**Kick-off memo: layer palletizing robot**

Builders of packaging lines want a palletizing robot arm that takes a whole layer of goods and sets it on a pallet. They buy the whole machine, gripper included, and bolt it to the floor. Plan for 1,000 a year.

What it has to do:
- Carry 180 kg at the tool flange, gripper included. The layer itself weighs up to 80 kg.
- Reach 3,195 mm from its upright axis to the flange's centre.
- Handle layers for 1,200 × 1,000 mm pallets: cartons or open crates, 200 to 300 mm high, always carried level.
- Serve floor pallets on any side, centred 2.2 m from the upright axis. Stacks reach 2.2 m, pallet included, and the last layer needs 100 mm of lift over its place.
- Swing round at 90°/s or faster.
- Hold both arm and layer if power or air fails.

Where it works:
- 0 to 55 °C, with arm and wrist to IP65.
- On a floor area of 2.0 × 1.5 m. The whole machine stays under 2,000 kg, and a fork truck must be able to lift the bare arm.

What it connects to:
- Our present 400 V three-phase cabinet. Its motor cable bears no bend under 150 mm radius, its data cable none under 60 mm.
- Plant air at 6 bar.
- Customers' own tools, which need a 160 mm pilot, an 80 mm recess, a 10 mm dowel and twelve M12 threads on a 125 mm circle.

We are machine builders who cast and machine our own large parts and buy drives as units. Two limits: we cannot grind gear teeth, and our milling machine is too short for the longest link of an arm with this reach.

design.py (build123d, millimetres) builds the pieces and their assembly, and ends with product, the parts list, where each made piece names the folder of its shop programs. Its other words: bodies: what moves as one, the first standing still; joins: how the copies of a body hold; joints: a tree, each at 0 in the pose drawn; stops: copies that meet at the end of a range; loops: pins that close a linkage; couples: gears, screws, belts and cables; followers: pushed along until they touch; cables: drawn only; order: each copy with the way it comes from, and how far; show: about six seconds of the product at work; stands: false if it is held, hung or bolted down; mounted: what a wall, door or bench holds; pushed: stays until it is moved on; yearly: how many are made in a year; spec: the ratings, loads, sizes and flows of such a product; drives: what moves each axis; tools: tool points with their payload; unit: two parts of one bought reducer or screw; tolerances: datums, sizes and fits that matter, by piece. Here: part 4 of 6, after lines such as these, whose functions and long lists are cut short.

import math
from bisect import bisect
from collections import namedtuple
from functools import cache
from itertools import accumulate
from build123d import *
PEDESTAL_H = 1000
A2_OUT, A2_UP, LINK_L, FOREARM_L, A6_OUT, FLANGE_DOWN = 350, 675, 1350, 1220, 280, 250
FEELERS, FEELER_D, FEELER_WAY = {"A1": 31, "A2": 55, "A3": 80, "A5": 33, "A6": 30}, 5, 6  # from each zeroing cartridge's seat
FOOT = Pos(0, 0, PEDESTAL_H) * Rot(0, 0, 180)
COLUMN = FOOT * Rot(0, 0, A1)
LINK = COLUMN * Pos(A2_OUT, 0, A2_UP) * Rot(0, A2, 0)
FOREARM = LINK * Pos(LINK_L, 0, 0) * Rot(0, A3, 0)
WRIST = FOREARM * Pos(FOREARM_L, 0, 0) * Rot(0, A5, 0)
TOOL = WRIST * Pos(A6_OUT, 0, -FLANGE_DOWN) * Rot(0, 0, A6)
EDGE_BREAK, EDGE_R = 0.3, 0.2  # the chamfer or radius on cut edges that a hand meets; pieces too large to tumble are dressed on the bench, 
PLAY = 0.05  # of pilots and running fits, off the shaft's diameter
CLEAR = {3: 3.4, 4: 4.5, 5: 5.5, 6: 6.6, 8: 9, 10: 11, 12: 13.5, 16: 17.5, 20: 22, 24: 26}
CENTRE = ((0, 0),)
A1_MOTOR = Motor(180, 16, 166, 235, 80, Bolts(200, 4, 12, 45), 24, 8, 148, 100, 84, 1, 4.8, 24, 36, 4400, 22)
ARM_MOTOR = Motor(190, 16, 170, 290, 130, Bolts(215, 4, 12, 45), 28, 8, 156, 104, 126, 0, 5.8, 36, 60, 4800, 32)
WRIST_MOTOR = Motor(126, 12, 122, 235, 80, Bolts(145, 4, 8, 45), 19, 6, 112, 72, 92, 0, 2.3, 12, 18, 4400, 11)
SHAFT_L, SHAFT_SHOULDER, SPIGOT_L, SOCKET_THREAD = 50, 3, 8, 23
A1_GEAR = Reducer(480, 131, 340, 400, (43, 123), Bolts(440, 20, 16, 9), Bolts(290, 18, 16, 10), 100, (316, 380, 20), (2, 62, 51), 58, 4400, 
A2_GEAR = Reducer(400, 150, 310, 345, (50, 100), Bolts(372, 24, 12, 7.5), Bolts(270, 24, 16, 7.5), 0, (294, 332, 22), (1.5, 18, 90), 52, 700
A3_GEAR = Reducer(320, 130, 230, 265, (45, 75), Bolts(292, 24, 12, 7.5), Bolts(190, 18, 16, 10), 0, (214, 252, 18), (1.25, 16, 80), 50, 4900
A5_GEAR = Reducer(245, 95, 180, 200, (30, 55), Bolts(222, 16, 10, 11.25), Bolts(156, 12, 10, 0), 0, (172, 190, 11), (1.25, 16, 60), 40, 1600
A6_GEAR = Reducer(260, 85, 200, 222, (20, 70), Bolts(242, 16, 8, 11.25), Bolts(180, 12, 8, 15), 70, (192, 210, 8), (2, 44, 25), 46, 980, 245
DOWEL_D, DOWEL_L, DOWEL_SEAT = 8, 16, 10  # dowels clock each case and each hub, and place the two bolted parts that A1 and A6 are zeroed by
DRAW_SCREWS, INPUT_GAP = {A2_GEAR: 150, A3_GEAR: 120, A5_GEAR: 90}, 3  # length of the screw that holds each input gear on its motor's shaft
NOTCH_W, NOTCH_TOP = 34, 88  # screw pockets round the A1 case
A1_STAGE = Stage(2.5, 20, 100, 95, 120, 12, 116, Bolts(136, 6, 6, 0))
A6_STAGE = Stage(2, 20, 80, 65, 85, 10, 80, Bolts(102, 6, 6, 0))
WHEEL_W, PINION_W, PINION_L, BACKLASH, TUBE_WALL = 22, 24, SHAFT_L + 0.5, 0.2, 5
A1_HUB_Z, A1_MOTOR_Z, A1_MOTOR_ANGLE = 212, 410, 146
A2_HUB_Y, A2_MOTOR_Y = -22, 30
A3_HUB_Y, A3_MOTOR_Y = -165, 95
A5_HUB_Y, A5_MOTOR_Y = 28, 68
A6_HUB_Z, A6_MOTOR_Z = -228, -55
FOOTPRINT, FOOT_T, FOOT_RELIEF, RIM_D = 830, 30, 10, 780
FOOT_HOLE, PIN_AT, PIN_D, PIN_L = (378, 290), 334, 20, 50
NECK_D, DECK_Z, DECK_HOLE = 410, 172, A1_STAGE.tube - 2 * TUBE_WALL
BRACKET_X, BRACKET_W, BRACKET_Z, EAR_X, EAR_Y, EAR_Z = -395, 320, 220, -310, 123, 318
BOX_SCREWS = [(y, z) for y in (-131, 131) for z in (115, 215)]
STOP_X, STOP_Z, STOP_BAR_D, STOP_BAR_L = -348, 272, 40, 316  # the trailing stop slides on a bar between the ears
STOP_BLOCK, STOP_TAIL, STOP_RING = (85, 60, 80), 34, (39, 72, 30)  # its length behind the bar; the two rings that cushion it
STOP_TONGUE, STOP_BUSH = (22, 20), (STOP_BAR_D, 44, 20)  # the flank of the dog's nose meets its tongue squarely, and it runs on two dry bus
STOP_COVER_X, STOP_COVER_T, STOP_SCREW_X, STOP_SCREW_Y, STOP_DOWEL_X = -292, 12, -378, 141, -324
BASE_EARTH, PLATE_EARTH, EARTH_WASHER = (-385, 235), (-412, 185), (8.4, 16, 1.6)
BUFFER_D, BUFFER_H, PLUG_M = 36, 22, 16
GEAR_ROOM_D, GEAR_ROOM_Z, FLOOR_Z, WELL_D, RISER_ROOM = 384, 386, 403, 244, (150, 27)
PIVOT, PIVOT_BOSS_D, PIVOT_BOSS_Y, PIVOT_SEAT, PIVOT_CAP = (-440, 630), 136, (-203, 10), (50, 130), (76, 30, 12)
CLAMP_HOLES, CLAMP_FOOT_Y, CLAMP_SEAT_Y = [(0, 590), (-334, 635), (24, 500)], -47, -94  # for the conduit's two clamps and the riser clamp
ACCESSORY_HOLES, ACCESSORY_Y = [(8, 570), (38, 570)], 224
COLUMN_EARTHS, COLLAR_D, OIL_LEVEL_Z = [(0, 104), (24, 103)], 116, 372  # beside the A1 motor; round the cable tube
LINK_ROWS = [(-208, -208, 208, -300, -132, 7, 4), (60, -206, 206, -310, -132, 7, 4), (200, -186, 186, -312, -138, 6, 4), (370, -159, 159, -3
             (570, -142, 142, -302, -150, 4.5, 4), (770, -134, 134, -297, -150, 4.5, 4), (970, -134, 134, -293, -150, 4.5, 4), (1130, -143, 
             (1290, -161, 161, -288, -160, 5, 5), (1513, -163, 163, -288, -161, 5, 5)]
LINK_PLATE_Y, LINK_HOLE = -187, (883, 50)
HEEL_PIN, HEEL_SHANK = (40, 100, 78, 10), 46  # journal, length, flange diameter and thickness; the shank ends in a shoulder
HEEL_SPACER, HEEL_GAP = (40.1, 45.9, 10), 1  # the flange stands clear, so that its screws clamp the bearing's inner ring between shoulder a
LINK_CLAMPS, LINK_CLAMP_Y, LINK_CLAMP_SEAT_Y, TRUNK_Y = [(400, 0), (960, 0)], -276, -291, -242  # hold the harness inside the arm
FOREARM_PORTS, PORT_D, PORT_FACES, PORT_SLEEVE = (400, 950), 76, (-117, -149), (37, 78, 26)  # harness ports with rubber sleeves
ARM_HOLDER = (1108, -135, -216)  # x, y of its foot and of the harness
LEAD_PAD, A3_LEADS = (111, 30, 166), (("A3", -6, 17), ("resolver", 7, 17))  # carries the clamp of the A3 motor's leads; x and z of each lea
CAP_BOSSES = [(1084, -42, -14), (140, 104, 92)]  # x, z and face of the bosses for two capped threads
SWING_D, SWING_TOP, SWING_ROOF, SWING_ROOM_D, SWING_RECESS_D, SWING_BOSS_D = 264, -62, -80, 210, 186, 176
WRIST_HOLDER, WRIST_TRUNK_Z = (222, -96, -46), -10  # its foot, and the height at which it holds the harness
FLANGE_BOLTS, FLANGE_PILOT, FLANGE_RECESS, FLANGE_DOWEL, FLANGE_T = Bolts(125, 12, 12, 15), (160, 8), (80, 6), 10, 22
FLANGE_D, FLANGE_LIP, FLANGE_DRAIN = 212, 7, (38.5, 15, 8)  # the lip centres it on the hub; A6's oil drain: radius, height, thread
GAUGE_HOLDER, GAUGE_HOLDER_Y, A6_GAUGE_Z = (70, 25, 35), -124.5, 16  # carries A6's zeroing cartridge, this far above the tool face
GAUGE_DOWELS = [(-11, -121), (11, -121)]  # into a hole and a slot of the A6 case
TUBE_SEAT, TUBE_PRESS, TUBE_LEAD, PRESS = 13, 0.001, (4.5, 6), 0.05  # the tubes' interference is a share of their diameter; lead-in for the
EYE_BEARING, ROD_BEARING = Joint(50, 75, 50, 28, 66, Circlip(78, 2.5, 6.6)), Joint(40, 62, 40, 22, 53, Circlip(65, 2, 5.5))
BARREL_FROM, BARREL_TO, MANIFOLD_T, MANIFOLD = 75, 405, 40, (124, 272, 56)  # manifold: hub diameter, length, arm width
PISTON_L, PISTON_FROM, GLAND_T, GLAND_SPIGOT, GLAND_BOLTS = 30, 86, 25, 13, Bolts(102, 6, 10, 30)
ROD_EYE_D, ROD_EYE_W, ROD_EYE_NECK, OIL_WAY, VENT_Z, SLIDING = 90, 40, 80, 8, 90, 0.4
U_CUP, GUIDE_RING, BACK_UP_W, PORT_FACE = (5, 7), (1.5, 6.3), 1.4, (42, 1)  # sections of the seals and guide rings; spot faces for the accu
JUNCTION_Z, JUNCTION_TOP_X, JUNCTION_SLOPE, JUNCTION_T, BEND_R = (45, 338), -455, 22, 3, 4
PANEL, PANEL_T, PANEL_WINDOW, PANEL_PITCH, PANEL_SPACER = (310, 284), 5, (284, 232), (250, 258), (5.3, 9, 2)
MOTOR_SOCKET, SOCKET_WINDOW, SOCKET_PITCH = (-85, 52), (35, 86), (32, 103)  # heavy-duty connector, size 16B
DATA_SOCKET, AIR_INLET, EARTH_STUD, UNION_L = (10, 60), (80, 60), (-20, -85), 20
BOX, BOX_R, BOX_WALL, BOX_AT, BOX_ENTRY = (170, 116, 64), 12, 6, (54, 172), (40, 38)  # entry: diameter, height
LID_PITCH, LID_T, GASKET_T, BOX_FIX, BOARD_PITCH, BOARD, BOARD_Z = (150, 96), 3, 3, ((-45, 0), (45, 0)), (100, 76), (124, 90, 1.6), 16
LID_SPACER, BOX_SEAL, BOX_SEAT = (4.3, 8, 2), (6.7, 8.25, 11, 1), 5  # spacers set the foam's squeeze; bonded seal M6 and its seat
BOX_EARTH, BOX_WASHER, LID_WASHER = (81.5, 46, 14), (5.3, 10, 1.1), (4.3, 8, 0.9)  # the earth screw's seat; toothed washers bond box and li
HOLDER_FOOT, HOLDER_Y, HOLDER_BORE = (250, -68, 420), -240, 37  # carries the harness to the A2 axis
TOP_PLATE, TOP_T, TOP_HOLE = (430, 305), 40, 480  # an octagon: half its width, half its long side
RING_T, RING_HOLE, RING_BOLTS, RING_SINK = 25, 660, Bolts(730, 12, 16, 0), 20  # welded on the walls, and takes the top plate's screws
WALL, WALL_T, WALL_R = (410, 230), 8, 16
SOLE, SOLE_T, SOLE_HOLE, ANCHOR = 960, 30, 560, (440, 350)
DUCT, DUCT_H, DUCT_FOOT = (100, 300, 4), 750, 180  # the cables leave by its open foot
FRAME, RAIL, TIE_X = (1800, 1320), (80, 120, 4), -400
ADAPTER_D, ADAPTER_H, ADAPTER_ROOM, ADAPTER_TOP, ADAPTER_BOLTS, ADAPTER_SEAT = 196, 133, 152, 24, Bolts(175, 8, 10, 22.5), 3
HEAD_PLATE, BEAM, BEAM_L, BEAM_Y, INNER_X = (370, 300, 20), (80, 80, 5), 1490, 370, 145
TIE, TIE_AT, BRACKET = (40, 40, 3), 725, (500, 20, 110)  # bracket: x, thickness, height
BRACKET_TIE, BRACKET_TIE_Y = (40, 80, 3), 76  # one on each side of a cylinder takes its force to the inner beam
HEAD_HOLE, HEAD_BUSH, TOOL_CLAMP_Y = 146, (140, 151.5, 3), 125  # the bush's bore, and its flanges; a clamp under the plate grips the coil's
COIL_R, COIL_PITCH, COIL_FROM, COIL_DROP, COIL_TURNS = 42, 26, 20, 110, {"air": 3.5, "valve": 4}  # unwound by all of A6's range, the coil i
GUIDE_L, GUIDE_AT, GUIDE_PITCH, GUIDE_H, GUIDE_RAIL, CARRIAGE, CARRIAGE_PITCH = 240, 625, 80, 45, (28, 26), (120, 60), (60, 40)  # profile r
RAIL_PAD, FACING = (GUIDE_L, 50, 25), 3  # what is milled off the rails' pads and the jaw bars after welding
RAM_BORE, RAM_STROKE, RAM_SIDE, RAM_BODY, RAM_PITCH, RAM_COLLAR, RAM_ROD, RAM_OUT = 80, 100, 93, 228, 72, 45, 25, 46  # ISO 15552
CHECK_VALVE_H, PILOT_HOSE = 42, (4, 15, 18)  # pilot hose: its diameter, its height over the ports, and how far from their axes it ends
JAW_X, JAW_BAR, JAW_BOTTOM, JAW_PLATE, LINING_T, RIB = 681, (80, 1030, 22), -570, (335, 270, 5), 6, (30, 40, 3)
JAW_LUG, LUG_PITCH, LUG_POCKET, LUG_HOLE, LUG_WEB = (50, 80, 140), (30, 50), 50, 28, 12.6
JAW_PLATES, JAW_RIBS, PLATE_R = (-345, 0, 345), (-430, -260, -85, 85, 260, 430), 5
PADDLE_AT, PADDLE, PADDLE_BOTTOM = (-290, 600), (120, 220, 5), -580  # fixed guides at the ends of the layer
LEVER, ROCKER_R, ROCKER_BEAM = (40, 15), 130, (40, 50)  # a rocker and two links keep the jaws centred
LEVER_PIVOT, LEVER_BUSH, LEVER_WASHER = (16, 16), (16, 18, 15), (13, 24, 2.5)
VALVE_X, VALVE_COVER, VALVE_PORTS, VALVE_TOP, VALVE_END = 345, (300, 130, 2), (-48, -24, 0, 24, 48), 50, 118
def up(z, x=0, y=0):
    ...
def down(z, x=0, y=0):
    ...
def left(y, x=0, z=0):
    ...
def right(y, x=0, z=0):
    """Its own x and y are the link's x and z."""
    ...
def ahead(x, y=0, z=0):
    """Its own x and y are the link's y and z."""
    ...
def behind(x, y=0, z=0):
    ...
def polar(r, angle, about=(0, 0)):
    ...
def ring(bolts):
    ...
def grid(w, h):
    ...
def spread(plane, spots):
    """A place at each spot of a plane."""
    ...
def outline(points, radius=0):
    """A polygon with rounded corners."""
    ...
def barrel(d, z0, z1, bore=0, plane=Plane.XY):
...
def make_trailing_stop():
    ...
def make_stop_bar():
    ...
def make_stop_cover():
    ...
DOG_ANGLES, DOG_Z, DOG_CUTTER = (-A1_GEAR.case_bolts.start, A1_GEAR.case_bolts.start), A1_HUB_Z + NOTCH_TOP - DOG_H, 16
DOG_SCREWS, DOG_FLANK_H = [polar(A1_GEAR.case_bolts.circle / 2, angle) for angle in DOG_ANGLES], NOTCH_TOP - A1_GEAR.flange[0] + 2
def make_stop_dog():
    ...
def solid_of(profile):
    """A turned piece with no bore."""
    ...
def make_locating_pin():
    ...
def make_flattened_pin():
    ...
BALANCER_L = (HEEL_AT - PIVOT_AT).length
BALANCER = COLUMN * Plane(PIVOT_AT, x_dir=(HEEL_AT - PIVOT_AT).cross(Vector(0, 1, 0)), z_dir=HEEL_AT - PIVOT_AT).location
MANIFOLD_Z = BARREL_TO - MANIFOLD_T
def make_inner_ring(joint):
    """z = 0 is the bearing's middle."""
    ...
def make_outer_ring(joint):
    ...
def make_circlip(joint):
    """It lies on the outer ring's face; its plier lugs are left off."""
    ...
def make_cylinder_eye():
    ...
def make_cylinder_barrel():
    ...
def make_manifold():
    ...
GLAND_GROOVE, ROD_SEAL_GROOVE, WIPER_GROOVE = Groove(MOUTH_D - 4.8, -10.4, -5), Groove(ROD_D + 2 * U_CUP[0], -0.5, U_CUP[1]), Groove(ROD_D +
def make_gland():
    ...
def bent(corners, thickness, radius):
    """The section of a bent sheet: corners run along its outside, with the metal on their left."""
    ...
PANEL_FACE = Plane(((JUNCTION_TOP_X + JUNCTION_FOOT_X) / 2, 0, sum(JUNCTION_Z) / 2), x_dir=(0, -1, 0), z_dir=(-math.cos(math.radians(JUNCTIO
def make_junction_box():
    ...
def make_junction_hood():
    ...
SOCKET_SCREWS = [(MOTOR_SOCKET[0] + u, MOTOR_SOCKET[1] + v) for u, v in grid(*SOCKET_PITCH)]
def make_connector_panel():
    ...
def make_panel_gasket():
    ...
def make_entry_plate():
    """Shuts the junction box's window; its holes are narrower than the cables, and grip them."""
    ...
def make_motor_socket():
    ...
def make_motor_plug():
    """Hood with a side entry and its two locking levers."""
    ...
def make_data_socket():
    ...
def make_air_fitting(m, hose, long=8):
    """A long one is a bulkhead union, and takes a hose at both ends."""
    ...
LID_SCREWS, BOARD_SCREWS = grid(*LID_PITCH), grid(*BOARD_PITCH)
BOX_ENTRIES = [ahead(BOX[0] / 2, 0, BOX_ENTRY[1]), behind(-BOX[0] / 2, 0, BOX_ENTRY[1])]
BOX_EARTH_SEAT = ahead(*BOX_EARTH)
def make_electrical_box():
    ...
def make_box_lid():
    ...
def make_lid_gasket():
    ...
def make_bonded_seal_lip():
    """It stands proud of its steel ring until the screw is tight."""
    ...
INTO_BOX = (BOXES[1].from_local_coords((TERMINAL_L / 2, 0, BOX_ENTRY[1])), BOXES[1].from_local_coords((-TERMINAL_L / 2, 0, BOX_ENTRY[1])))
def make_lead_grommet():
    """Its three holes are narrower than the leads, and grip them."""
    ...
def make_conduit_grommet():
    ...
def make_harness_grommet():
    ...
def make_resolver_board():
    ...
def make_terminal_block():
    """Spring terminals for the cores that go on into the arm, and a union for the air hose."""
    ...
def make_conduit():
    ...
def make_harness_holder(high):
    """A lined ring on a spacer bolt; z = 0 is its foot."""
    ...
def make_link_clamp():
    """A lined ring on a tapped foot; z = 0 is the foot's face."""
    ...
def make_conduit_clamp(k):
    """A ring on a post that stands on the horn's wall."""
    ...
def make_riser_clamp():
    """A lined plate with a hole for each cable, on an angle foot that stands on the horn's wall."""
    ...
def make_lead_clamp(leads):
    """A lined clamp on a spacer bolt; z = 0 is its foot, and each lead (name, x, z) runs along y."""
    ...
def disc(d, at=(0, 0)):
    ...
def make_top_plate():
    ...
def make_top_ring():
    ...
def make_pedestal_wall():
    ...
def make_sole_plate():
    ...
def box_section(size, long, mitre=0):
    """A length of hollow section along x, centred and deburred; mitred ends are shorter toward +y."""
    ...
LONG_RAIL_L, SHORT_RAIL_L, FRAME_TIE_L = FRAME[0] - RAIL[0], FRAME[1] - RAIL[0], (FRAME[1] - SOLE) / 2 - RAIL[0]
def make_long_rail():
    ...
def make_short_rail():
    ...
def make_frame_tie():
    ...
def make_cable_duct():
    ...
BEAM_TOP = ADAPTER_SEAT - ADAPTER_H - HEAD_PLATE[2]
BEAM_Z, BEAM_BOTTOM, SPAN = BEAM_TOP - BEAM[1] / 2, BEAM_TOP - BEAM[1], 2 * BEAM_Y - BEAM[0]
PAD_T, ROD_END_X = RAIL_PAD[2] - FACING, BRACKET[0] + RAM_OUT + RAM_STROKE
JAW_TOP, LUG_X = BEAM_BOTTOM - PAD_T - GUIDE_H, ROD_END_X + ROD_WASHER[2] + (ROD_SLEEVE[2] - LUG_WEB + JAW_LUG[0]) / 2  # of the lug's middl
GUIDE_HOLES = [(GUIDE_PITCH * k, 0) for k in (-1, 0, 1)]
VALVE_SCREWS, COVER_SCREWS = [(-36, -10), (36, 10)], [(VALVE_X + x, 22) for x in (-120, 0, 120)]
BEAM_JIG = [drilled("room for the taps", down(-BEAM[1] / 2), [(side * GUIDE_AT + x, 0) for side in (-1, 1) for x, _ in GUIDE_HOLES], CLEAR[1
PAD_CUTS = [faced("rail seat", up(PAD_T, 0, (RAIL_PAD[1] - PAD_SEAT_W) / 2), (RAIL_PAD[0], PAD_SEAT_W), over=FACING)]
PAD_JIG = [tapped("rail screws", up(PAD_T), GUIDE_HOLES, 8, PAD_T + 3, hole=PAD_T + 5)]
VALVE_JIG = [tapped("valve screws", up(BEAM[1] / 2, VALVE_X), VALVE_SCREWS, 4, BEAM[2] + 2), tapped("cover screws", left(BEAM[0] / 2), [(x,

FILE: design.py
def cross_beam(cuts):
    with BuildPart() as beam:
        add(box_section(BEAM, BEAM_L))
        machine(cuts)
    return beam.part


def make_cross_beam():
    return cross_beam(BEAM_JIG)


def make_valve_beam():
    return cross_beam(BEAM_JIG + VALVE_JIG)


def flat_bar(size, cuts):
    """It lies along x, centred, on z = 0."""
    with BuildPart() as bar:
        Box(*size, align=(Align.CENTER, Align.CENTER, Align.MIN))
        machine(cuts)
    return bar.part


@cache
def make_rail_pad():
    with BuildPart() as pad:
        add(flat_bar(RAIL_PAD, PAD_CUTS))
        chamfer([edge for edge in pad.edges() if not edge.is_interior], EDGE_BREAK)
        machine(PAD_JIG)
    return pad.part


ROCKER_SWING = math.degrees(math.asin(RAM_STROKE / 2 / ROCKER_R))
ROCKER_PIN = polar(ROCKER_R, 90 - ROCKER_SWING)  # with the jaws open
JAW_LINK_L, END_PLAY = JAW_X - RAM_STROKE / 2, (LEVER_PIVOT[1] - LEVER[1]) / 2
JAW_LINK_Z = JAW_TOP + LEVER_WASHER[2] + END_PLAY
ROCKER_Z = JAW_LINK_Z + LEVER[1] + END_PLAY + LEVER_WASHER[2]
ROCKER_BEAM_Z = ROCKER_Z + LEVER[1] + END_PLAY + LEVER_WASHER[2]
ROCKER, JAW_LINK, ROCKER_SEAT = (2 * ROCKER_R + LEVER[0], *LEVER), (JAW_LINK_L + LEVER[0], *LEVER), (2 * INNER_X - BEAM[0], *ROCKER_BEAM)
ROCKER_JIG = [reamed("bush", up(LEVER[1]), CENTRE, LEVER_BUSH[1], LEVER[1] + 1), tapped("link pivots", down(0), [(-ROCKER_R, 0), (ROCKER_R, 0)], 12, LEVER[1] + 4)]
JAW_LINK_JIG = [reamed("bushes", up(LEVER[1]), [(-JAW_LINK_L / 2, 0), (JAW_LINK_L / 2, 0)], LEVER_BUSH[1], LEVER[1] + 1)]
ROCKER_SEAT_JIG = [tapped("rocker pivot", down(0), CENTRE, 12, 22)]


def make_rocker():
    return flat_bar(ROCKER, ROCKER_JIG)


@cache
def make_jaw_link():
    return flat_bar(JAW_LINK, JAW_LINK_JIG)


def make_rocker_beam():
    return flat_bar(ROCKER_SEAT, ROCKER_SEAT_JIG)


def make_inner_beam():
    return box_section(BEAM, SPAN)


def make_end_tie():
    return box_section(TIE, SPAN)


BRACKET_TIE_L = BRACKET[0] - INNER_X - BEAM[0] / 2


def make_bracket_tie():
    return box_section(BRACKET_TIE, BRACKET_TIE_L)


def fork(width, height, centre, slot):
    """A plate's outline with a slot from its top edge down to the height centre."""
    face = outline([(-width / 2, 0), (width / 2, 0), (width / 2, height), (-width / 2, height)], 3)
    return (face - disc(slot, (0, centre)) - outline([(-slot / 2, centre), (slot / 2, centre), (slot / 2, height + 1), (-slot / 2, height + 1)])).faces()[0]


BRACKET_OUTLINE = fork(SPAN, BRACKET[2], BRACKET[2] / 2, RAM_COLLAR + 2)
RAM_SCREWS = [(u, v + BRACKET[2] / 2) for u, v in grid(RAM_PITCH, RAM_PITCH)]
BRACKET_JIG = [drilled("cylinder screws", up(BRACKET[1]), RAM_SCREWS, CLEAR[10], BRACKET[1] + 1)]


@cache
def make_cylinder_bracket():
    with BuildPart() as bracket:
        add(prism(BRACKET_OUTLINE, Plane.XY, BRACKET[1]))
        break_rims(bracket, down(0), up(BRACKET[1]))
        machine(BRACKET_JIG)
    return bracket.part


LUG_FACE = ahead(JAW_LUG[0] / 2, 0, BEAM_Z - JAW_TOP)
LUG_CUTS = [sunk("nut pocket", LUG_FACE, CENTRE, LUG_POCKET, JAW_LUG[0] - LUG_WEB), sunk("sleeve", LUG_FACE, CENTRE, LUG_HOLE, JAW_LUG[0] + 1),
            tapped("screws", down(0), grid(*LUG_PITCH), 10, 28)]


@cache
def make_jaw_lug():
    return flat_bar(JAW_LUG, LUG_CUTS)


JAW_SCREWS, LUG_SCREWS = [(u, side * BEAM_Y + v) for side in (-1, 1) for u, v in grid(*CARRIAGE_PITCH)], [(LUG_X - JAW_X + u, v) for u, v in grid(*LUG_PITCH)]
JAW_CUTS = [faced("top", up(0), (JAW_BAR[0] + 2, JAW_BAR[1] + 2), over=FACING + 1), drilled("carriage screws", up(0), JAW_SCREWS, CLEAR[8], JAW_BAR[2] + 1),
            drilled("lug screws", up(0), LUG_SCREWS, CLEAR[10], JAW_BAR[2] + 1), tapped("link pivot", up(0), [(0, ROCKER_PIN[1])], 12, JAW_BAR[2] + 4)]


@cache
def make_jaw_bar():
    with BuildPart() as bar:
        Box(*JAW_BAR, align=(Align.CENTER, Align.CENTER, Align.MAX))
        chamfer(bar.edges(), EDGE_BREAK)
        machine(JAW_CUTS)
    return bar.part


RIB_L = JAW_TOP - JAW_BAR[2] - JAW_BOTTOM


def make_jaw_rib():
    return box_section((RIB[1], RIB[0], RIB[2]), RIB_L)


@cache
def flat(size, thickness):
    with BuildPart() as plate:
        add(prism(outline(grid(*size[:2]), PLATE_R), Plane.XY, thickness))
    return plate.part


@cache
def make_jaw_plate():
    with BuildPart() as plate:
        add(flat(JAW_PLATE, JAW_PLATE[2]))
        break_rims(plate, down(0), up(JAW_PLATE[2]))
    return plate.part


def make_jaw_lining():
    return flat(JAW_PLATE, LINING_T)


PADDLE_ARM_L, PADDLE_POST_L = PADDLE_AT[1] - BEAM_Y - BEAM[0] / 2, BEAM_Z + TIE[1] / 2 - PADDLE_BOTTOM


def make_paddle_arm():
    return box_section(TIE, PADDLE_ARM_L)


def make_paddle_post():
    return box_section(TIE, PADDLE_POST_L)


def make_paddle():
    return flat(PADDLE, PADDLE[2])


def make_paddle_lining():
    return flat(PADDLE, LINING_T)


COVER_HALF, COVER_FOOT, COVER_R = BEAM[0] / 2 + VALVE_COVER[2], 8, 3
COVER_SECTION = [(COVER_HALF, COVER_FOOT), (COVER_HALF, BEAM[1] / 2 + VALVE_COVER[1]), (-COVER_HALF, BEAM[1] / 2 + VALVE_COVER[1]), (-COVER_HALF, BEAM[1] / 2 + VALVE_COVER[1] - 40)]


def make_valve_cover():
    with BuildPart() as cover:
        add(prism(bent(COVER_SECTION, VALVE_COVER[2], COVER_R), ahead(VALVE_X - VALVE_COVER[0] / 2), VALVE_COVER[0]))
        break_sheet(cover, VALVE_COVER[2])
        add([barrel(CLEAR[5], -COVER_HALF, 0, plane=right(0, *at)) for at in COVER_SCREWS], mode=Mode.SUBTRACT)
    return cover.part


def make_valve():
    with BuildPart() as valve:
        add([prism(outline(grid(124, 30), 3), Plane.XY, 36), prism(outline(grid(VALVE_END - 62, 28), 4), up(2, -31 - VALVE_END / 2), 34)])
        add([barrel(16, 36, VALVE_TOP, 8, up(0, x)) for x in VALVE_PORTS])
        with Locations(*VALVE_SCREWS):
            Cylinder(CLEAR[4] / 2, 80, mode=Mode.SUBTRACT)
    return valve.part


def rail_section(play=0):
    half, high = GUIDE_RAIL[0] / 2 + play, GUIDE_RAIL[1] + play
    side = [(half, 0), (half, 11 + play), (half - 3.5, 14.5 + play), (half - 3.5, 17.5 - play), (half, 21 - play), (half, high)]
    return outline(side + [(-y, z) for y, z in side[::-1]])


@cache
def make_guide_rail():
    with BuildPart() as rail:
        add(prism(rail_section(), ahead(-GUIDE_L / 2), GUIDE_L))
        with Locations(up(GUIDE_RAIL[1])):
            with Locations(*GUIDE_HOLES):
                CounterBoreHole(CLEAR[8] / 2, 7, 12)
    return rail.part


@cache
def make_carriage():
    with BuildPart() as carriage:
        add(prism(outline(grid(*CARRIAGE), 3), up(6), GUIDE_H - 6))
        add(prism(rail_section(PLAY), ahead(-CARRIAGE[0] / 2), CARRIAGE[0]), mode=Mode.SUBTRACT)
        add([barrel(8, GUIDE_H - 10, GUIDE_H, plane=up(0, *at)) for at in grid(*CARRIAGE_PITCH)], mode=Mode.SUBTRACT)
    return carriage.part


RAM_CAP = 44
RAM_PORTS = [left(RAM_SIDE / 2, 0, z) for z in (-RAM_CAP / 2, RAM_CAP / 2 - RAM_BODY)]


@cache
def make_air_cylinder():
    """z = 0 is its front face, and the ports look toward +y."""
    with BuildPart() as body:
        add([prism(outline(grid(RAM_SIDE, RAM_SIDE), 9), up(z), RAM_CAP) for z in (-RAM_CAP, -RAM_BODY)])
        add([prism(outline(grid(RAM_SIDE - 4, RAM_SIDE - 4), 14), up(RAM_CAP - RAM_BODY), RAM_BODY - 2 * RAM_CAP), barrel(RAM_COLLAR - 0.1, 0, 33)])
        add([barrel(RAM_BORE, RAM_CAP - RAM_BODY, -RAM_CAP), barrel(RAM_ROD + 0.1, -RAM_CAP, 33)], mode=Mode.SUBTRACT)
        add([barrel(10, -17, 0, plane=up(0, *at)) for at in grid(RAM_PITCH, RAM_PITCH)] + [barrel(16, -10, 0, plane=plane) for plane in RAM_PORTS], mode=Mode.SUBTRACT)
    return body.part


@cache
def make_air_cylinder_rod():
    """Drawn fully out."""
    back, shoulder = RAM_CAP - RAM_BODY + RAM_STROKE + 0.1, RAM_OUT + RAM_STROKE
    with BuildPart() as rod:
        add(solid_of([(RAM_BORE - 0.2, back), (RAM_BORE - 0.2, -RAM_CAP - 0.1), (RAM_ROD, -RAM_CAP - 0.1), (RAM_ROD, shoulder), (20, shoulder), (20, shoulder + 38), (18, shoulder + 40)]))
    return rod.part


@cache
def make_outlet_fitting():
    """For a cylinder's opening port; its side outlet, toward +y, feeds the pilot hose."""
    hose, high, out = PILOT_HOSE
    with BuildPart() as fitting:
        add([make_air_fitting(16, 10), barrel(hose + 4, 6, out, plane=left(0, 0, high))])
        add(barrel(hose - 2, 0, out, plane=left(0, 0, high)), mode=Mode.SUBTRACT)
    return fitting.part


@cache
def make_jaw_check_valve():
    """For a cylinder's clamping port; its pilot inlet looks toward +y, and its poppet is left off."""
    hose, high, out = PILOT_HOSE
    with BuildPart() as valve:
        add([barrel(16, -8, 0), hexagon(22, 0, 8), barrel(22, 8, 28), barrel(16, 28, CHECK_VALVE_H), barrel(hose + 4, 8, out, plane=left(0, 0, high))])
        add([barrel(8, -8, CHECK_VALVE_H), barrel(hose - 2, 8, out, plane=left(0, 0, high))], mode=Mode.SUBTRACT)
    return valve.part


# ================================================================ where the units and screws sit
def turn(angle):
    return Rot(0, 0, angle)


FLIP = Rot(180, 0, 0)
A1_AT = COLUMN * Pos(0, 0, A1_HUB_Z)
A1_HUB_AT = FOOT * Pos(0, 0, A1_HUB_Z)
A2_AT, A2_HUB_AT = LINK * right(A2_HUB_Y).location, COLUMN * right(A2_HUB_Y, A2_OUT, A2_UP).location
A3_AT, A3_HUB_AT = FOREARM * left(A3_HUB_Y).location, LINK * left(A3_HUB_Y, LINK_L).location
A5_AT, A5_HUB_AT = FOREARM * right(A5_HUB_Y, FOREARM_L).location, WRIST * right(A5_HUB_Y).location
A6_AT, A6_HUB_AT = WRIST * Pos(A6_OUT, 0, A6_HUB_Z), TOOL * Pos(0, 0, FLANGE_T)
MOTOR_AT = {"A1": COLUMN * A1_MOTOR_FACE.location, "A2": COLUMN * left(A2_MOTOR_Y, A2_OUT, A2_UP).location * turn(180), "A3": FOREARM * left(A3_MOTOR_Y).location,
            "A5": WRIST * left(A5_MOTOR_Y).location * turn(-90), "A6": WRIST * A6_MOTOR_FACE.location * turn(180)}
MOTORS = {"A1": A1_MOTOR, "A2": ARM_MOTOR, "A3": ARM_MOTOR, "A5": WRIST_MOTOR, "A6": WRIST_MOTOR}
GEARS = {"A1": A1_GEAR, "A2": A2_GEAR, "A3": A3_GEAR, "A5": A5_GEAR, "A6": A6_GEAR}
CASE_AT = {"A1": A1_AT, "A2": A2_AT, "A3": A3_AT, "A5": A5_AT, "A6": A6_AT}
HUB_AT = {"A1": A1_HUB_AT, "A2": A2_HUB_AT, "A3": A3_HUB_AT, "A5": A5_HUB_AT, "A6": A6_HUB_AT}
INPUT_FACE = {"A2": A2_HUB_Y - A2_MOTOR_Y, "A3": A3_MOTOR_Y - A3_HUB_Y, "A5": A5_HUB_Y - A5_MOTOR_Y}
INPUT_AT = {"A2": A2_HUB_AT * turn(180), "A3": A3_AT, "A5": A5_HUB_AT * turn(90)}  # the keyway faces the motor's key
STAGES = {"A1": A1_STAGE, "A6": A6_STAGE}
SLEEVE_AT = {"A1": A1_AT * turn(A1_MOTOR_ANGLE + 180 / A1_STAGE.wheel), "A6": A6_AT * turn(90 + 180 / A6_STAGE.wheel)}  # a gap of the wheel faces the pinion
WHEEL_AT = {axis: at * Pos(0, 0, sleeve_top(GEARS[axis])) for axis, at in SLEEVE_AT.items()}
PINION_AT = {axis: MOTOR_AT[axis] * Pos(0, 0, -SHAFT_SHOULDER - PINION_L) for axis in STAGES}
END_WASHER = {"A1": (8.4, 30, 2), "A6": (6.4, 24, 2)}
BOX_PLACES = [COLUMN * plane.location for plane in BOXES]
HOOD_AT = FOOT * PANEL_FACE.location
PANEL_AT = HOOD_AT * Pos(0, 0, PANEL_SPACER[2])
EARTHS = [PANEL_AT * Pos(*EARTH_STUD, PANEL_T), FOOT * Pos(*BASE_EARTH, FOOT_T), FOOT * Pos(*PLATE_EARTH), *(MOTOR_AT["A1"] * Pos(*spot) for spot in COLUMN_EARTHS)]
BOX_EARTH_AT = BOX_PLACES[1] * BOX_EARTH_SEAT.location
CASE_DOWELS = [CASE_AT[axis] * Pos(*dowel_spot(g.case_bolts), g.flange[1] + DOWEL_SEAT - DOWEL_L) for axis, g in GEARS.items()]
HUB_DOWELS = [HUB_AT[axis] * Pos(*dowel_spot(g.hub_bolts), -DOWEL_SEAT) for axis, g in GEARS.items()]
A1_TUBE_AT, A6_TUBE_AT = FOOT * Pos(0, 0, A1_HUB_Z - tube_grip(A1_STAGE)), TOOL * Pos(0, 0, FLANGE_T - TUBE_SEAT)
MANIFOLD_AT = BALANCER * Pos(0, 0, MANIFOLD_Z)
ROD_EYE_AT = BALANCER * Plane((0, -ROD_EYE_W / 2, BALANCER_L), x_dir=(0, 0, 1), z_dir=(0, 1, 0)).location
ROD_BEARING_AT, EYE_BEARING_AT = ROD_EYE_AT * Pos(0, 0, ROD_EYE_W / 2), BALANCER * Plane((0, 0, 0), x_dir=(0, 0, 1), z_dir=(0, 1, 0)).location
HEEL_PIN_AT = LINK * HEEL_SEAT.offset(HEEL_GAP).location
GLAND_AT = BALANCER * Pos(0, 0, BARREL_TO)
DOG_AT, GAUGE_HOLDER_AT = COLUMN * Pos(0, 0, DOG_Z), A6_AT * Pos(0, GAUGE_HOLDER_Y, GAUGE_HOLDER_Z)
LINK_CLAMP_AT = [LINK * left(LINK_CLAMP_Y, *spot).location for spot in LINK_CLAMPS]
STOP_AT = FOOT * Pos(STOP_X - STOP_EYE[0], 0, STOP_Z - STOP_EYE[1])
A3_CLAMP_AT, TOOL_CLAMP_AT = FOREARM * Plane(LEAD_SEAT.origin, x_dir=(1, 0, 0), z_dir=LEAD_SEAT.z_dir).location, TOOL * down(BEAM_TOP, COIL_R, TOOL_CLAMP_Y).location
FLOOR = FOOT * Pos(0, 0, -PEDESTAL_H)
JAWS = [TOOL, TOOL * turn(180)]
ENDS = [(TOOL * Pos(PADDLE_AT[0], 0, 0) * turn(angle)) for angle in (0, 180)]
VALVE_BEAM_AT = TOOL * Pos(0, BEAM_Y, BEAM_Z)
RAM_AT = [jaw * ahead(BRACKET[0], 0, BEAM_Z).location for jaw in JAWS]
PADS = [jaw * Pos(GUIDE_AT, y, BEAM_BOTTOM) * FLIP for jaw in JAWS for y in (-BEAM_Y, BEAM_Y)]
GUIDES = [pad * Pos(0, 0, PAD_T) for pad in PADS]
ROD_ENDS = [jaw * ahead(ROD_END_X, 0, BEAM_Z).location for jaw in JAWS]
ROCKER_AT = TOOL * Pos(0, 0, ROCKER_Z) * turn(90 - ROCKER_SWING)
JAW_LINK_AT = [jaw * Pos(*ROCKER_PIN, JAW_LINK_Z) for jaw in JAWS]
LEVER_EYES = [link * Pos(x, 0, 0) for link in JAW_LINK_AT for x in (0, JAW_LINK_L)] + [ROCKER_AT]
LEVER_SEATS = [at for jaw in JAWS for at in (jaw * down(ROCKER_Z, *ROCKER_PIN).location, jaw * Pos(JAW_X, ROCKER_PIN[1], JAW_TOP))] + [TOOL * down(ROCKER_BEAM_Z).location]
PLATE_X = JAW_X - JAW_BAR[0] / 2
STAND = Rot(0, 90, 0)  # turns a section upright


def on(place, plane, spots):
    return [place * at for at in spread(plane, spots)]


def case_screws(axis, seat=None, but=()):
    g = GEARS[axis]
    return [CASE_AT[axis] * down(seat or g.flange[0], *spot).location for spot in ring(g.case_bolts) if all(math.dist(spot, other) > 1 for other in but)]


def hub_screws(axis, wall):
    return on(HUB_AT[axis], down(-wall), ring(GEARS[axis].hub_bolts))


def motor_screws(axis):
    return on(MOTOR_AT[axis], up(MOTORS[axis].plate), ring(MOTORS[axis].bolts))


# Screws are of class 10.9 or better, and tightened by torque. Those that spin, shake or are struck have thread lock, as have the piston rod's threads;
# on the A1 motor's screws it also seals against the oil.
LOCKED = ("wheel screw", "pinion screw", "draw screw", "A1 motor screw", "Stop dog screw", "Stop bar screw", "Pivot screw", "Heel pin screw", "Link clamp screw", "Rail screw", "Jaw screw", "Lug screw", "Valve screw", "Valve cover screw")
SCREWS = {  # ISO 4762: thread, length, places
    "A1 case screw": (16, 60, case_screws("A1", NOTCH_TOP, DOG_SCREWS)),
    "A1 hub screw": (16, 65, hub_screws("A1", BASE_DECK)),
    "A2 case screw": (12, 70, case_screws("A2")),
    "A2 hub screw": (16, 60, hub_screws("A2", A2_WALL)),
    "A3 case screw": (12, 50, case_screws("A3")),
    "A3 hub screw": (16, 60, hub_screws("A3", A3_WALL)),
    "A5 case screw": (10, 45, case_screws("A5")),
    "A5 hub screw": (10, 45, hub_screws("A5", A5_WALL)),
    "A6 case screw": (8, 65, case_screws("A6", but=GAUGE_HOLDER_SCREWS)),
    "Gauge holder screw": (8, 100, [A6_AT * down(GAUGE_HOLDER_Z, *spot).location for spot in GAUGE_HOLDER_SCREWS]),
    "A6 hub screw": (8, 20, hub_screws("A6", FLANGE_T - FLANGE_PILOT[1] - 7)),
    "A1 motor screw": (12, 30, motor_screws("A1")),
    "A2 motor screw": (12, 35, motor_screws("A2")),
    "A3 motor screw": (12, 35, motor_screws("A3")),
    "A5 motor screw": (8, 25, motor_screws("A5")),
    "A6 motor screw": (8, 25, motor_screws("A6")),
    "A1 wheel screw": (6, 25, on(WHEEL_AT["A1"], up(WHEEL_W - 7), ring(A1_STAGE.bolts))),
    "A6 wheel screw": (6, 25, on(WHEEL_AT["A6"], up(WHEEL_W - 7), ring(A6_STAGE.bolts))),
    "A1 pinion screw": (8, 20, on(PINION_AT["A1"], down(-2), CENTRE)),
    "A6 pinion screw": (6, 20, on(PINION_AT["A6"], down(-2), CENTRE)),
    **{f"{axis} draw screw": (end_screw(MOTORS[axis]), DRAW_SCREWS[GEARS[axis]], [INPUT_AT[axis] * draw_screw_seat(GEARS[axis], MOTORS[axis], face).location]) for axis, face in INPUT_FACE.items()},
    "Stop dog screw": (16, 120, on(DOG_AT, down(0), DOG_SCREWS)),
    "Stop bar screw": (10, 55, on(FOOT, up(EAR_Z + STOP_COVER_T), STOP_BAR_SCREWS)),
    "Stop cover screw": (10, 30, on(FOOT, up(EAR_Z + STOP_COVER_T), STOP_COVER_SCREWS)),
    "Top plate screw": (RING_BOLTS.m, 45, on(FOOT, up(2 - RING_SINK), ring(RING_BOLTS))),
    "Accessory screw": (8, 12, on(COLUMN, left(ACCESSORY_Y), ACCESSORY_FACES)),
    "Link clamp screw": (8, 25, on(LINK, right(LINK_CLAMP_SEAT_Y), LINK_CLAMPS)),
    "Gland screw": (10, 30, on(BALANCER, up(BARREL_TO + GLAND_T - 11), ring(GLAND_BOLTS))),
    "Pivot screw": (16, 100, on(COLUMN, left(PIVOT_BOSS_Y[1] - PIVOT_CAP[1] + PIVOT_CAP[2], *PIVOT), CENTRE)),
    "Heel pin screw": (8, 30, on(HEEL_PIN_AT, up(HEEL_PIN[3]), ring(HEEL_BOLTS))),
    "Junction box screw": (8, 16, on(FOOT, behind(BRACKET_X - JUNCTION_T), BOX_SCREWS)),
    "Panel screw": (5, 16, on(PANEL_AT, up(PANEL_T), grid(*PANEL_PITCH))),
    "Socket screw": (4, 10, on(PANEL_AT, up(PANEL_T + 4), SOCKET_SCREWS)),
    "Earth screw": (8, 16, [at * Pos(0, 0, EARTH_WASHER[2]) for at in EARTHS[:3]]),
    "Column earth screw": (8, 12, [at * Pos(0, 0, EARTH_WASHER[2]) for at in EARTHS[3:]]),
    "Box earth screw": (5, 10, [BOX_EARTH_AT * Pos(0, 0, BOX_WASHER[2])]),
    "Box screw": (6, 16, [at for box in BOX_PLACES for at in on(box, up(BOX_SEAT + BOX_SEAL[3]), BOX_FIX)]),
    "Board screw": (3, 8, [at for box in BOX_PLACES for at in on(box, up(BOARD_Z + BOARD[2]), BOARD_SCREWS)]),
    "Lid screw": (4, 16, [at for box in BOX_PLACES for at in on(box, up(BOX[2] + LID_SPACER[2] + LID_T + LID_WASHER[2]), LID_SCREWS)]),
    "Clamp screw": (8, 65, on(COLUMN, right(CLAMP_SEAT_Y), CLAMP_HOLES)),
    "Tool screw": (12, 40, on(TOOL, down(-ADAPTER_TOP), ring(FLANGE_BOLTS))),
    "Frame screw": (10, 40, on(TOOL, down(BEAM_TOP), ring(ADAPTER_BOLTS))),
    "Rail screw": (8, 30, [at for guide in GUIDES for at in on(guide, up(GUIDE_RAIL[1] - 12), GUIDE_HOLES)]),
    "Cylinder screw": (10, 35, [at for ram in RAM_AT for at in on(ram, up(BRACKET[1]), grid(RAM_PITCH, RAM_PITCH))]),
    "Jaw screw": (8, 30, [at for jaw in JAWS for at in on(jaw, down(JAW_TOP - JAW_BAR[2], JAW_X), JAW_SCREWS)]),
    "Lug screw": (10, 45, [at for jaw in JAWS for at in on(jaw, down(JAW_TOP - JAW_BAR[2], JAW_X), LUG_SCREWS)]),
    "Valve screw": (4, 45, on(VALVE_BEAM_AT, up(BEAM[1] / 2 + 36, VALVE_X), VALVE_SCREWS)),
    "Valve cover screw": (5, 10, on(VALVE_BEAM_AT, left(COVER_HALF), [(x, -z) for x, z in COVER_SCREWS])),
}
BUFFERS = [COLUMN * p.location for p in A2_BUFFERS] + [LINK * p.location for p in A3_BUFFERS]
OIL_PLUGS = ([COLUMN * p.location for p in COLUMN_PLUGS] + on(LINK, right(LINK_PLATE_Y), LINK_PLUGS) + [FOREARM * p.location for p in FOREARM_PLUGS] + on(WRIST, up(SWING_TOP), SWING_PLUGS)
             + [FOOT * A1_DRAIN.location])
CAPS = [FOREARM * left(y, x, z).location for x, z, y in CAP_BOSSES] + [FOREARM * DOG_CAP_SEAT.location]
CARTRIDGES = {"A1": COLUMN * A1_GAUGE_SEAT.location, "A2": COLUMN * A2_GAUGE_SEAT.location, "A3": LINK * A3_GAUGE_SEAT.location, "A5": FOREARM * A5_GAUGE_SEAT.location, "A6": GAUGE_HOLDER_AT * A6_GAUGE_SEAT.location}


def screws(name):
    m, long, places = SCREWS[name]
    return [at * make_cap_screw(m, long) for at in places]


def motors(make, m, within=(Location(),)):
    """One part of each motor of size m."""
    return [MOTOR_AT[axis] * at * make(m) for axis in MOTORS if MOTORS[axis] == m for at in within]


def motor_bearings(m):
    return motors(make_motor_bearing, m, (Pos(0, 0, BEARING_AT), Pos(0, 0, motor_seam(m) - BEARING_W - 2)))


def motor_shaft_seals(m):
    return motors(make_motor_shaft_seal, m, (Pos(0, 0, SHAFT_SEAL_AT),))


def cartridge(axis):
    return CARTRIDGES[axis] * make_cartridge(FEELERS[axis])


def in_hub(axis, make, places):
    return [HUB_AT[axis] * at * make(GEARS[axis]) for at in places(GEARS[axis])]


def crank_places(g):
    return [Pos(*at) for at in three(g)]


def main_bearings(axis):
    return [CASE_AT[axis] * at * make_main_bearing(GEARS[axis]) for at in pair_places(GEARS[axis], GEARS[axis].bearing[2])]


def case_seal(axis):
    return CASE_AT[axis] * Pos(0, 0, GEARS[axis].flange[1] + SEAL_AT) * make_o_ring(case_seal_bore(GEARS[axis]), SEAL_CORD)


def hub_seal(axis):
    return HUB_AT[axis] * Pos(0, 0, SEAL_GROOVE[1] / 2) * make_o_ring(HUB_SEALS[GEARS[axis]], SEAL_CORD)

def sleeve_bearings(axis):
    return [HUB_AT[axis] * at * make_sleeve_bearing(GEARS[axis], STAGES[axis]) for at in pair_places(GEARS[axis], layers(GEARS[axis]).race)]


if __name__ == "__main__":
    assembly = Compound(children=[
        FLOOR * make_sole_plate(),  # Sole plate-1
        *[FLOOR * Pos(0, 0, SOLE_T) * turn(angle) * make_pedestal_wall() for angle in (0, 180)],  # Pedestal wall
        FOOT * Pos(0, 0, 2 - TOP_T) * make_top_plate(),  # Top plate-1
        FOOT * Pos(0, 0, 2 - TOP_T - RING_T) * make_top_ring(),  # Top ring-1
        FLOOR * Pos(-WALL[0] - DUCT[0] / 2, 0, DUCT_FOOT + DUCT_H / 2) * turn(90) * STAND * make_cable_duct(),  # Cable duct-1
        *[FLOOR * turn(angle) * Pos(0, -SHORT_RAIL_L / 2, RAIL[1] / 2) * make_long_rail() for angle in (0, 180)],  # Long rail
        *[FLOOR * turn(angle) * Pos(0, -LONG_RAIL_L / 2, RAIL[1] / 2) * make_short_rail() for angle in (90, 270)],  # Short rail
        *[FLOOR * Pos(TIE_X, side * (SOLE + FRAME_TIE_L) / 2, RAIL[1] / 2) * turn(90) * make_frame_tie() for side in (-1, 1)],  # Frame tie
        FOOT * Pos(*FOOT_PINS[0], -PIN_L / 2) * make_locating_pin(),  # Locating pin-1
        FOOT * Pos(*FOOT_PINS[1], -PIN_L / 2) * turn(-45) * make_flattened_pin(),  # Flattened pin-1
        FOOT * make_base(),  # Base-1
        *[at * make_ring(25, 44, 4) for at in on(FOOT, up(FOOT_T), FOOT_BOLTS)],  # Base washer
        *[at * make_hex_bolt(24, 65, 36, 15) for at in on(FOOT, up(FOOT_T + 4), FOOT_BOLTS)],  # Base bolt
        A1_TUBE_AT * make_a1_cable_tube(),  # A1 cable tube-1
        *[at * make_tube_bush(A1_STAGE) for at in (FOOT * down(DECK_Z).location, A1_TUBE_AT * Pos(0, 0, A1_TUBE_L))],  # A1 tube bush
        FOOT * Pos(STOP_X, 0, STOP_Z) * make_stop_bar(),  # Stop bar-1
        STOP_AT * make_trailing_stop(),  # Trailing stop-1
        *[STOP_AT * end.offset(-STOP_BUSH[2]).location * make_ring(*STOP_BUSH) for end in STOP_ENDS],  # Stop bush
        *[FOOT * plane.location * make_ring(*STOP_RING) for plane in (left(-EAR_Y, STOP_X, STOP_Z), right(EAR_Y, STOP_X, STOP_Z))],  # Stop ring
        FOOT * Pos(0, 0, EAR_Z) * make_stop_cover(),  # Stop cover-1
        FOOT * Pos(*STOP_DOWELS[0], EAR_Z - DOWEL_SEAT) * make_dowel(DOWEL_D, DOWEL_L),  # Cover dowel-1
        FOOT * Pos(*STOP_DOWELS[1], EAR_Z - DOWEL_SEAT) * make_diamond_dowel(),  # Diamond dowel-1
        FOOT * make_junction_box(),  # Junction box-1
        FOOT * make_junction_hood(),  # Junction hood-1
        FOOT * make_entry_plate(),  # Entry plate-1
        HOOD_AT * make_panel_gasket(),  # Panel gasket-1
        *[at * make_ring(*PANEL_SPACER) for at in on(HOOD_AT, up(0), grid(*PANEL_PITCH))],  # Panel spacer
        PANEL_AT * make_connector_panel(),  # Connector panel-1
        PANEL_AT * Pos(*MOTOR_SOCKET, PANEL_T) * make_motor_socket(),  # Motor cable socket-1
        PANEL_AT * Pos(*MOTOR_SOCKET, PANEL_T) * make_motor_plug(),  # Motor cable plug-1
        PANEL_AT * Pos(*DATA_SOCKET, PANEL_T) * make_data_socket(),  # Data connector-1
        PANEL_AT * Pos(*AIR_INLET, PANEL_T) * make_air_fitting(16, 10, UNION_L),  # Air union-1
        *[at * make_ring(*EARTH_WASHER) for at in EARTHS],  # Earth washer
        PANEL_AT * Pos(*EARTH_STUD) * FLIP * make_nut(8, 13, 6.8),  # Earth nut-1
        *[at * make_clinch_nut() for at in on(HOOD_AT, down(-JUNCTION_T), grid(*PANEL_PITCH))],  # Clinch nut
        COLUMN * make_column(),  # Rotating column-1
        DOG_AT * make_stop_dog(),  # Stop dog-1
        COLUMN * Pos(0, 0, GEAR_ROOM_Z) * make_ring(A1_STAGE.tube, A1_STAGE.seal, A1_STAGE.seal_w),  # A1 tube seal-1
        *[box * make_electrical_box() for box in BOX_PLACES],  # Electrical box
        *[at * make_ring(*BOX_SEAL[1:]) for box in BOX_PLACES for at in on(box, up(BOX_SEAT), BOX_FIX)],  # Bonded seal ring
        *[at * make_bonded_seal_lip() for box in BOX_PLACES for at in on(box, up(BOX_SEAT), BOX_FIX)],  # Bonded seal lip
        *[at * make_ring(*LID_SPACER) for box in BOX_PLACES for at in on(box, up(BOX[2]), LID_SCREWS)],  # Lid spacer
        *[box * Pos(0, 0, BOX[2]) * make_lid_gasket() for box in BOX_PLACES],  # Lid gasket
        *[box * Pos(0, 0, BOX[2] + LID_SPACER[2]) * make_box_lid() for box in BOX_PLACES],  # Box lid
        *[at * make_ring(*LID_WASHER) for box in BOX_PLACES for at in on(box, up(BOX[2] + LID_SPACER[2] + LID_T), LID_SCREWS)],  # Lid washer
        BOX_EARTH_AT * make_ring(*BOX_WASHER),  # Box earth washer-1
        BOX_PLACES[0] * Pos(0, 0, BOARD_Z) * make_resolver_board(),  # Resolver board-1
        BOX_PLACES[1] * Pos(0, 0, BOARD_Z) * make_terminal_block(),  # Terminal block-1
        *[BOX_PLACES[0] * entry.location * make_lead_grommet() for entry in BOX_ENTRIES],  # Lead grommet
        COLUMN * left(BOX[0] / 2, INTO_BOX[0].X, INTO_BOX[0].Z).location * make_conduit_grommet(),  # Conduit grommet-1
        COLUMN * right(-BOX[0] / 2, INTO_BOX[1].X, INTO_BOX[1].Z).location * make_harness_grommet(),  # Harness grommet-1
        COLUMN * make_conduit(),  # Conduit-1
        COLUMN * make_conduit_clamp(0),  # Front conduit clamp-1
        COLUMN * make_conduit_clamp(1),  # Rear conduit clamp-1
        COLUMN * make_riser_clamp(),  # Riser clamp-1
        COLUMN * HOLDER_FACE.location * make_harness_holder(HOLDER_FOOT[1] - HOLDER_Y),  # Harness holder-1
        LINK * make_link_arm(),  # Link arm-1
        *[at * make_link_clamp() for at in LINK_CLAMP_AT],  # Link clamp
        LINK * left(LINK_ROWS[5][4], LINK_HOLE[0]).location * make_link_plug(),  # Link plug-1
        FOREARM * make_forearm(),  # Forearm-1
        *[FOREARM * left(y, x).location * make_ring(*PORT_SLEEVE) for x, y in zip(FOREARM_PORTS, PORT_FACES)],  # Port sleeve
        FOREARM * ARM_HOLDER_FACE.location * make_harness_holder(ARM_HOLDER[1] - ARM_HOLDER[2]),  # Forearm harness holder-1
        A3_CLAMP_AT * make_lead_clamp(A3_LEADS),  # A3 lead clamp-1
        WRIST * make_swing_frame(),  # Swing frame-1
        WRIST * WRIST_HOLDER_FACE.location * turn(90) * make_harness_holder(WRIST_TRUNK_Z - WRIST_HOLDER[2]),  # Wrist harness holder-1
        WRIST * Pos(A6_OUT, 0, SWING_ROOF) * make_ring(A6_STAGE.tube, A6_STAGE.seal, A6_STAGE.seal_w),  # A6 tube seal-1
        TOOL * make_tool_flange(),  # Tool flange-1
        TOOL * A6_DRAIN.location * make_socket_plug(FLANGE_DRAIN[2]),  # Drain plug-1
        A6_TUBE_AT * make_a6_cable_tube(),  # A6 cable tube-1
        A6_TUBE_AT * Pos(0, 0, A6_TUBE_L) * make_tube_bush(A6_STAGE),  # A6 tube bush-1
        GAUGE_HOLDER_AT * make_gauge_holder(),  # Gauge holder-1
        *[at * make_dowel(DOWEL_D, DOWEL_L) for at in on(GAUGE_HOLDER_AT, GAUGE_HOLDER_TOP.offset(-DOWEL_SEAT), GAUGE_DOWELS)],  # Holder dowel
        *[at * make_dowel(DOWEL_D, DOWEL_L) for at in CASE_DOWELS],  # Case dowel
        *[at * make_dowel(DOWEL_D, DOWEL_L) for at in HUB_DOWELS],  # Hub dowel
        *[at * make_buffer() for at in BUFFERS],  # Buffer
        *[at * make_socket_plug(PLUG_M) for at in OIL_PLUGS],  # Oil plug
        cartridge("A1"),  # A1 zeroing cartridge-1
        cartridge("A2"),  # A2 zeroing cartridge-1
        cartridge("A3"),  # A3 zeroing cartridge-1
        cartridge("A5"),  # A5 zeroing cartridge-1
        cartridge("A6"),  # A6 zeroing cartridge-1
        *[at * make_cartridge() for at in CAPS],  # Thread cap
        *motors(make_motor_housing, A1_MOTOR),  # A1 motor housing
        *motors(make_motor_cover, A1_MOTOR),  # A1 motor cover
        *motors(make_motor_stator, A1_MOTOR),  # A1 motor stator
        *motors(make_motor_winding, A1_MOTOR),  # A1 motor winding
        *motors(make_motor_rotor, A1_MOTOR),  # A1 motor rotor
        *motors(make_motor_brake, A1_MOTOR),  # A1 motor brake
        *motors(make_motor_brake_disc, A1_MOTOR),  # A1 motor brake disc
        *motors(make_motor_resolver, A1_MOTOR),  # A1 motor resolver
        *motors(make_motor_o_ring, A1_MOTOR),  # A1 motor O-ring
        *motor_bearings(A1_MOTOR),  # A1 motor bearing
        *motor_shaft_seals(A1_MOTOR),  # A1 motor shaft seal
        *motors(make_motor_housing, ARM_MOTOR),  # Arm motor housing
        *motors(make_motor_cover, ARM_MOTOR),  # Arm motor cover
        *motors(make_motor_stator, ARM_MOTOR),  # Arm motor stator
        *motors(make_motor_winding, ARM_MOTOR),  # Arm motor winding
        *motors(make_motor_rotor, ARM_MOTOR),  # Arm motor rotor
        *motors(make_motor_brake, ARM_MOTOR),  # Arm motor brake
        *motors(make_motor_brake_disc, ARM_MOTOR),  # Arm motor brake disc
        *motors(make_motor_resolver, ARM_MOTOR),  # Arm motor resolver
        *motors(make_motor_o_ring, ARM_MOTOR),  # Arm motor O-ring
        *motor_bearings(ARM_MOTOR),  # Arm motor bearing
        *motor_shaft_seals(ARM_MOTOR),  # Arm motor shaft seal
        *motors(make_motor_housing, WRIST_MOTOR),  # Wrist motor housing
        *motors(make_motor_cover, WRIST_MOTOR),  # Wrist motor cover
        *motors(make_motor_stator, WRIST_MOTOR),  # Wrist motor stator
        *motors(make_motor_winding, WRIST_MOTOR),  # Wrist motor winding
        *motors(make_motor_rotor, WRIST_MOTOR),  # Wrist motor rotor
        *motors(make_motor_brake, WRIST_MOTOR),  # Wrist motor brake
        *motors(make_motor_brake_disc, WRIST_MOTOR),  # Wrist motor brake disc
        *motors(make_motor_resolver, WRIST_MOTOR),  # Wrist motor resolver
        *motors(make_motor_o_ring, WRIST_MOTOR),  # Wrist motor O-ring
        *motor_bearings(WRIST_MOTOR),  # Wrist motor bearing
        *motor_shaft_seals(WRIST_MOTOR),  # Wrist motor shaft seal
        A1_AT * make_reducer_case(A1_GEAR),  # A1 reducer case-1
        A1_AT * make_reducer_seal(A1_GEAR),  # A1 reducer seal-1
        *main_bearings("A1"),  # A1 reducer main bearing
        A1_HUB_AT * make_reducer_hub(A1_GEAR),  # A1 reducer hub-1
        *in_hub("A1", make_reducer_disc, disc_places),  # A1 reducer cycloidal disc
        *in_hub("A1", make_reducer_crank, crank_places),  # A1 reducer crankshaft
        *in_hub("A1", make_crank_bearing, crank_bearing_places),  # A1 reducer crank bearing
        *in_hub("A1", make_needle_bearing, needle_bearing_places),  # A1 reducer needle bearing
        case_seal("A1"),  # A1 case O-ring-1
        hub_seal("A1"),  # A1 hub O-ring-1
        SLEEVE_AT["A1"] * make_centre_sleeve(A1_GEAR, A1_STAGE),  # A1 reducer input sleeve-1
        *sleeve_bearings("A1"),  # A1 reducer sleeve bearing
        A2_AT * make_reducer_case(A2_GEAR),  # A2 reducer case-1
        A2_AT * make_reducer_seal(A2_GEAR),  # A2 reducer seal-1
        *main_bearings("A2"),  # A2 reducer main bearing
        A2_HUB_AT * make_reducer_hub(A2_GEAR),  # A2 reducer hub-1
        *in_hub("A2", make_reducer_disc, disc_places),  # A2 reducer cycloidal disc
        *in_hub("A2", make_reducer_crank, crank_places),  # A2 reducer crankshaft
        *in_hub("A2", make_crank_bearing, crank_bearing_places),  # A2 reducer crank bearing
        *in_hub("A2", make_needle_bearing, needle_bearing_places),  # A2 reducer needle bearing
        case_seal("A2"),  # A2 case O-ring-1
        hub_seal("A2"),  # A2 hub O-ring-1
        INPUT_AT["A2"] * make_input_gear(A2_GEAR, ARM_MOTOR, INPUT_FACE["A2"]),  # A2 reducer input gear-1
        A3_AT * make_reducer_case(A3_GEAR),  # A3 reducer case-1
        A3_AT * make_reducer_seal(A3_GEAR),  # A3 reducer seal-1
        *main_bearings("A3"),  # A3 reducer main bearing
        A3_HUB_AT * make_reducer_hub(A3_GEAR),  # A3 reducer hub-1
        *in_hub("A3", make_reducer_disc, disc_places),  # A3 reducer cycloidal disc
        *in_hub("A3", make_reducer_crank, crank_places),  # A3 reducer crankshaft
        *in_hub("A3", make_crank_bearing, crank_bearing_places),  # A3 reducer crank bearing
        *in_hub("A3", make_needle_bearing, needle_bearing_places),  # A3 reducer needle bearing
        case_seal("A3"),  # A3 case O-ring-1
        INPUT_AT["A3"] * make_input_gear(A3_GEAR, ARM_MOTOR, INPUT_FACE["A3"]),  # A3 reducer input gear-1
        A5_AT * make_reducer_case(A5_GEAR),  # A5 reducer case-1
        A5_AT * make_reducer_seal(A5_GEAR),  # A5 reducer seal-1
        *main_bearings("A5"),  # A5 reducer main bearing
        A5_HUB_AT * make_reducer_hub(A5_GEAR),  # A5 reducer hub-1
        *in_hub("A5", make_reducer_disc, disc_places),  # A5 reducer cycloidal disc
        *in_hub("A5", make_reducer_crank, crank_places),  # A5 reducer crankshaft
        *in_hub("A5", make_crank_bearing, crank_bearing_places),  # A5 reducer crank bearing
        *in_hub("A5", make_needle_bearing, needle_bearing_places),  # A5 reducer needle bearing
        case_seal("A5"),  # A5 case O-ring-1
        hub_seal("A5"),  # A5 hub O-ring-1
        INPUT_AT["A5"] * make_input_gear(A5_GEAR, WRIST_MOTOR, INPUT_FACE["A5"]),  # A5 reducer input gear-1
        A6_AT * make_reducer_case(A6_GEAR),  # A6 reducer case-1
        A6_AT * make_reducer_seal(A6_GEAR),  # A6 reducer seal-1
        *main_bearings("A6"),  # A6 reducer main bearing
        A6_HUB_AT * make_reducer_hub(A6_GEAR),  # A6 reducer hub-1
        *in_hub("A6", make_reducer_disc, disc_places),  # A6 reducer cycloidal disc
        *in_hub("A6", make_reducer_crank, crank_places),  # A6 reducer crankshaft
        *in_hub("A6", make_crank_bearing, crank_bearing_places),  # A6 reducer crank bearing
        *in_hub("A6", make_needle_bearing, needle_bearing_places),  # A6 reducer needle bearing
        case_seal("A6"),  # A6 case O-ring-1
        hub_seal("A6"),  # A6 hub O-ring-1
        SLEEVE_AT["A6"] * make_centre_sleeve(A6_GEAR, A6_STAGE),  # A6 reducer input sleeve-1
        *sleeve_bearings("A6"),  # A6 reducer sleeve bearing
        *[MOTOR_AT[axis] * motor_sockets(m)[0].location * make_round_plug(POWER_PLUG_L) for axis, m in MOTORS.items()],  # Power plug
        *[MOTOR_AT[axis] * motor_sockets(m)[1].location * make_round_plug(RESOLVER_PLUG_L) for axis, m in MOTORS.items()],  # Resolver plug
        WHEEL_AT["A1"] * make_a1_wheel(),  # A1 spur wheel-1
        WHEEL_AT["A6"] * make_a6_wheel(),  # A6 spur wheel-1
        PINION_AT["A1"] * make_a1_pinion(),  # A1 pinion-1
        PINION_AT["A6"] * make_a6_pinion(),  # A6 pinion-1
        PINION_AT["A1"] * FLIP * make_ring(*END_WASHER["A1"]),  # A1 pinion washer-1
        PINION_AT["A6"] * FLIP * make_ring(*END_WASHER["A6"]),  # A6 pinion washer-1
        BALANCER * make_cylinder_eye(),  # Balancer eye-1
        EYE_BEARING_AT * make_outer_ring(EYE_BEARING),  # Eye bearing outer ring-1
        EYE_BEARING_AT * make_inner_ring(EYE_BEARING),  # Eye bearing inner ring-1
        EYE_BEARING_AT * make_circlip(EYE_BEARING),  # Eye circlip-1
        BALANCER * make_cylinder_barrel(),  # Balancer barrel-1
        MANIFOLD_AT * make_manifold(),  # Balancer manifold-1
        GLAND_AT * make_gland(),  # Balancer gland-1
        GLAND_AT * Pos(0, 0, (GLAND_GROOVE.z0 + GLAND_GROOVE.z1 - BACK_UP_W) / 2) * make_o_ring(57.6, 3),  # Gland O-ring-1
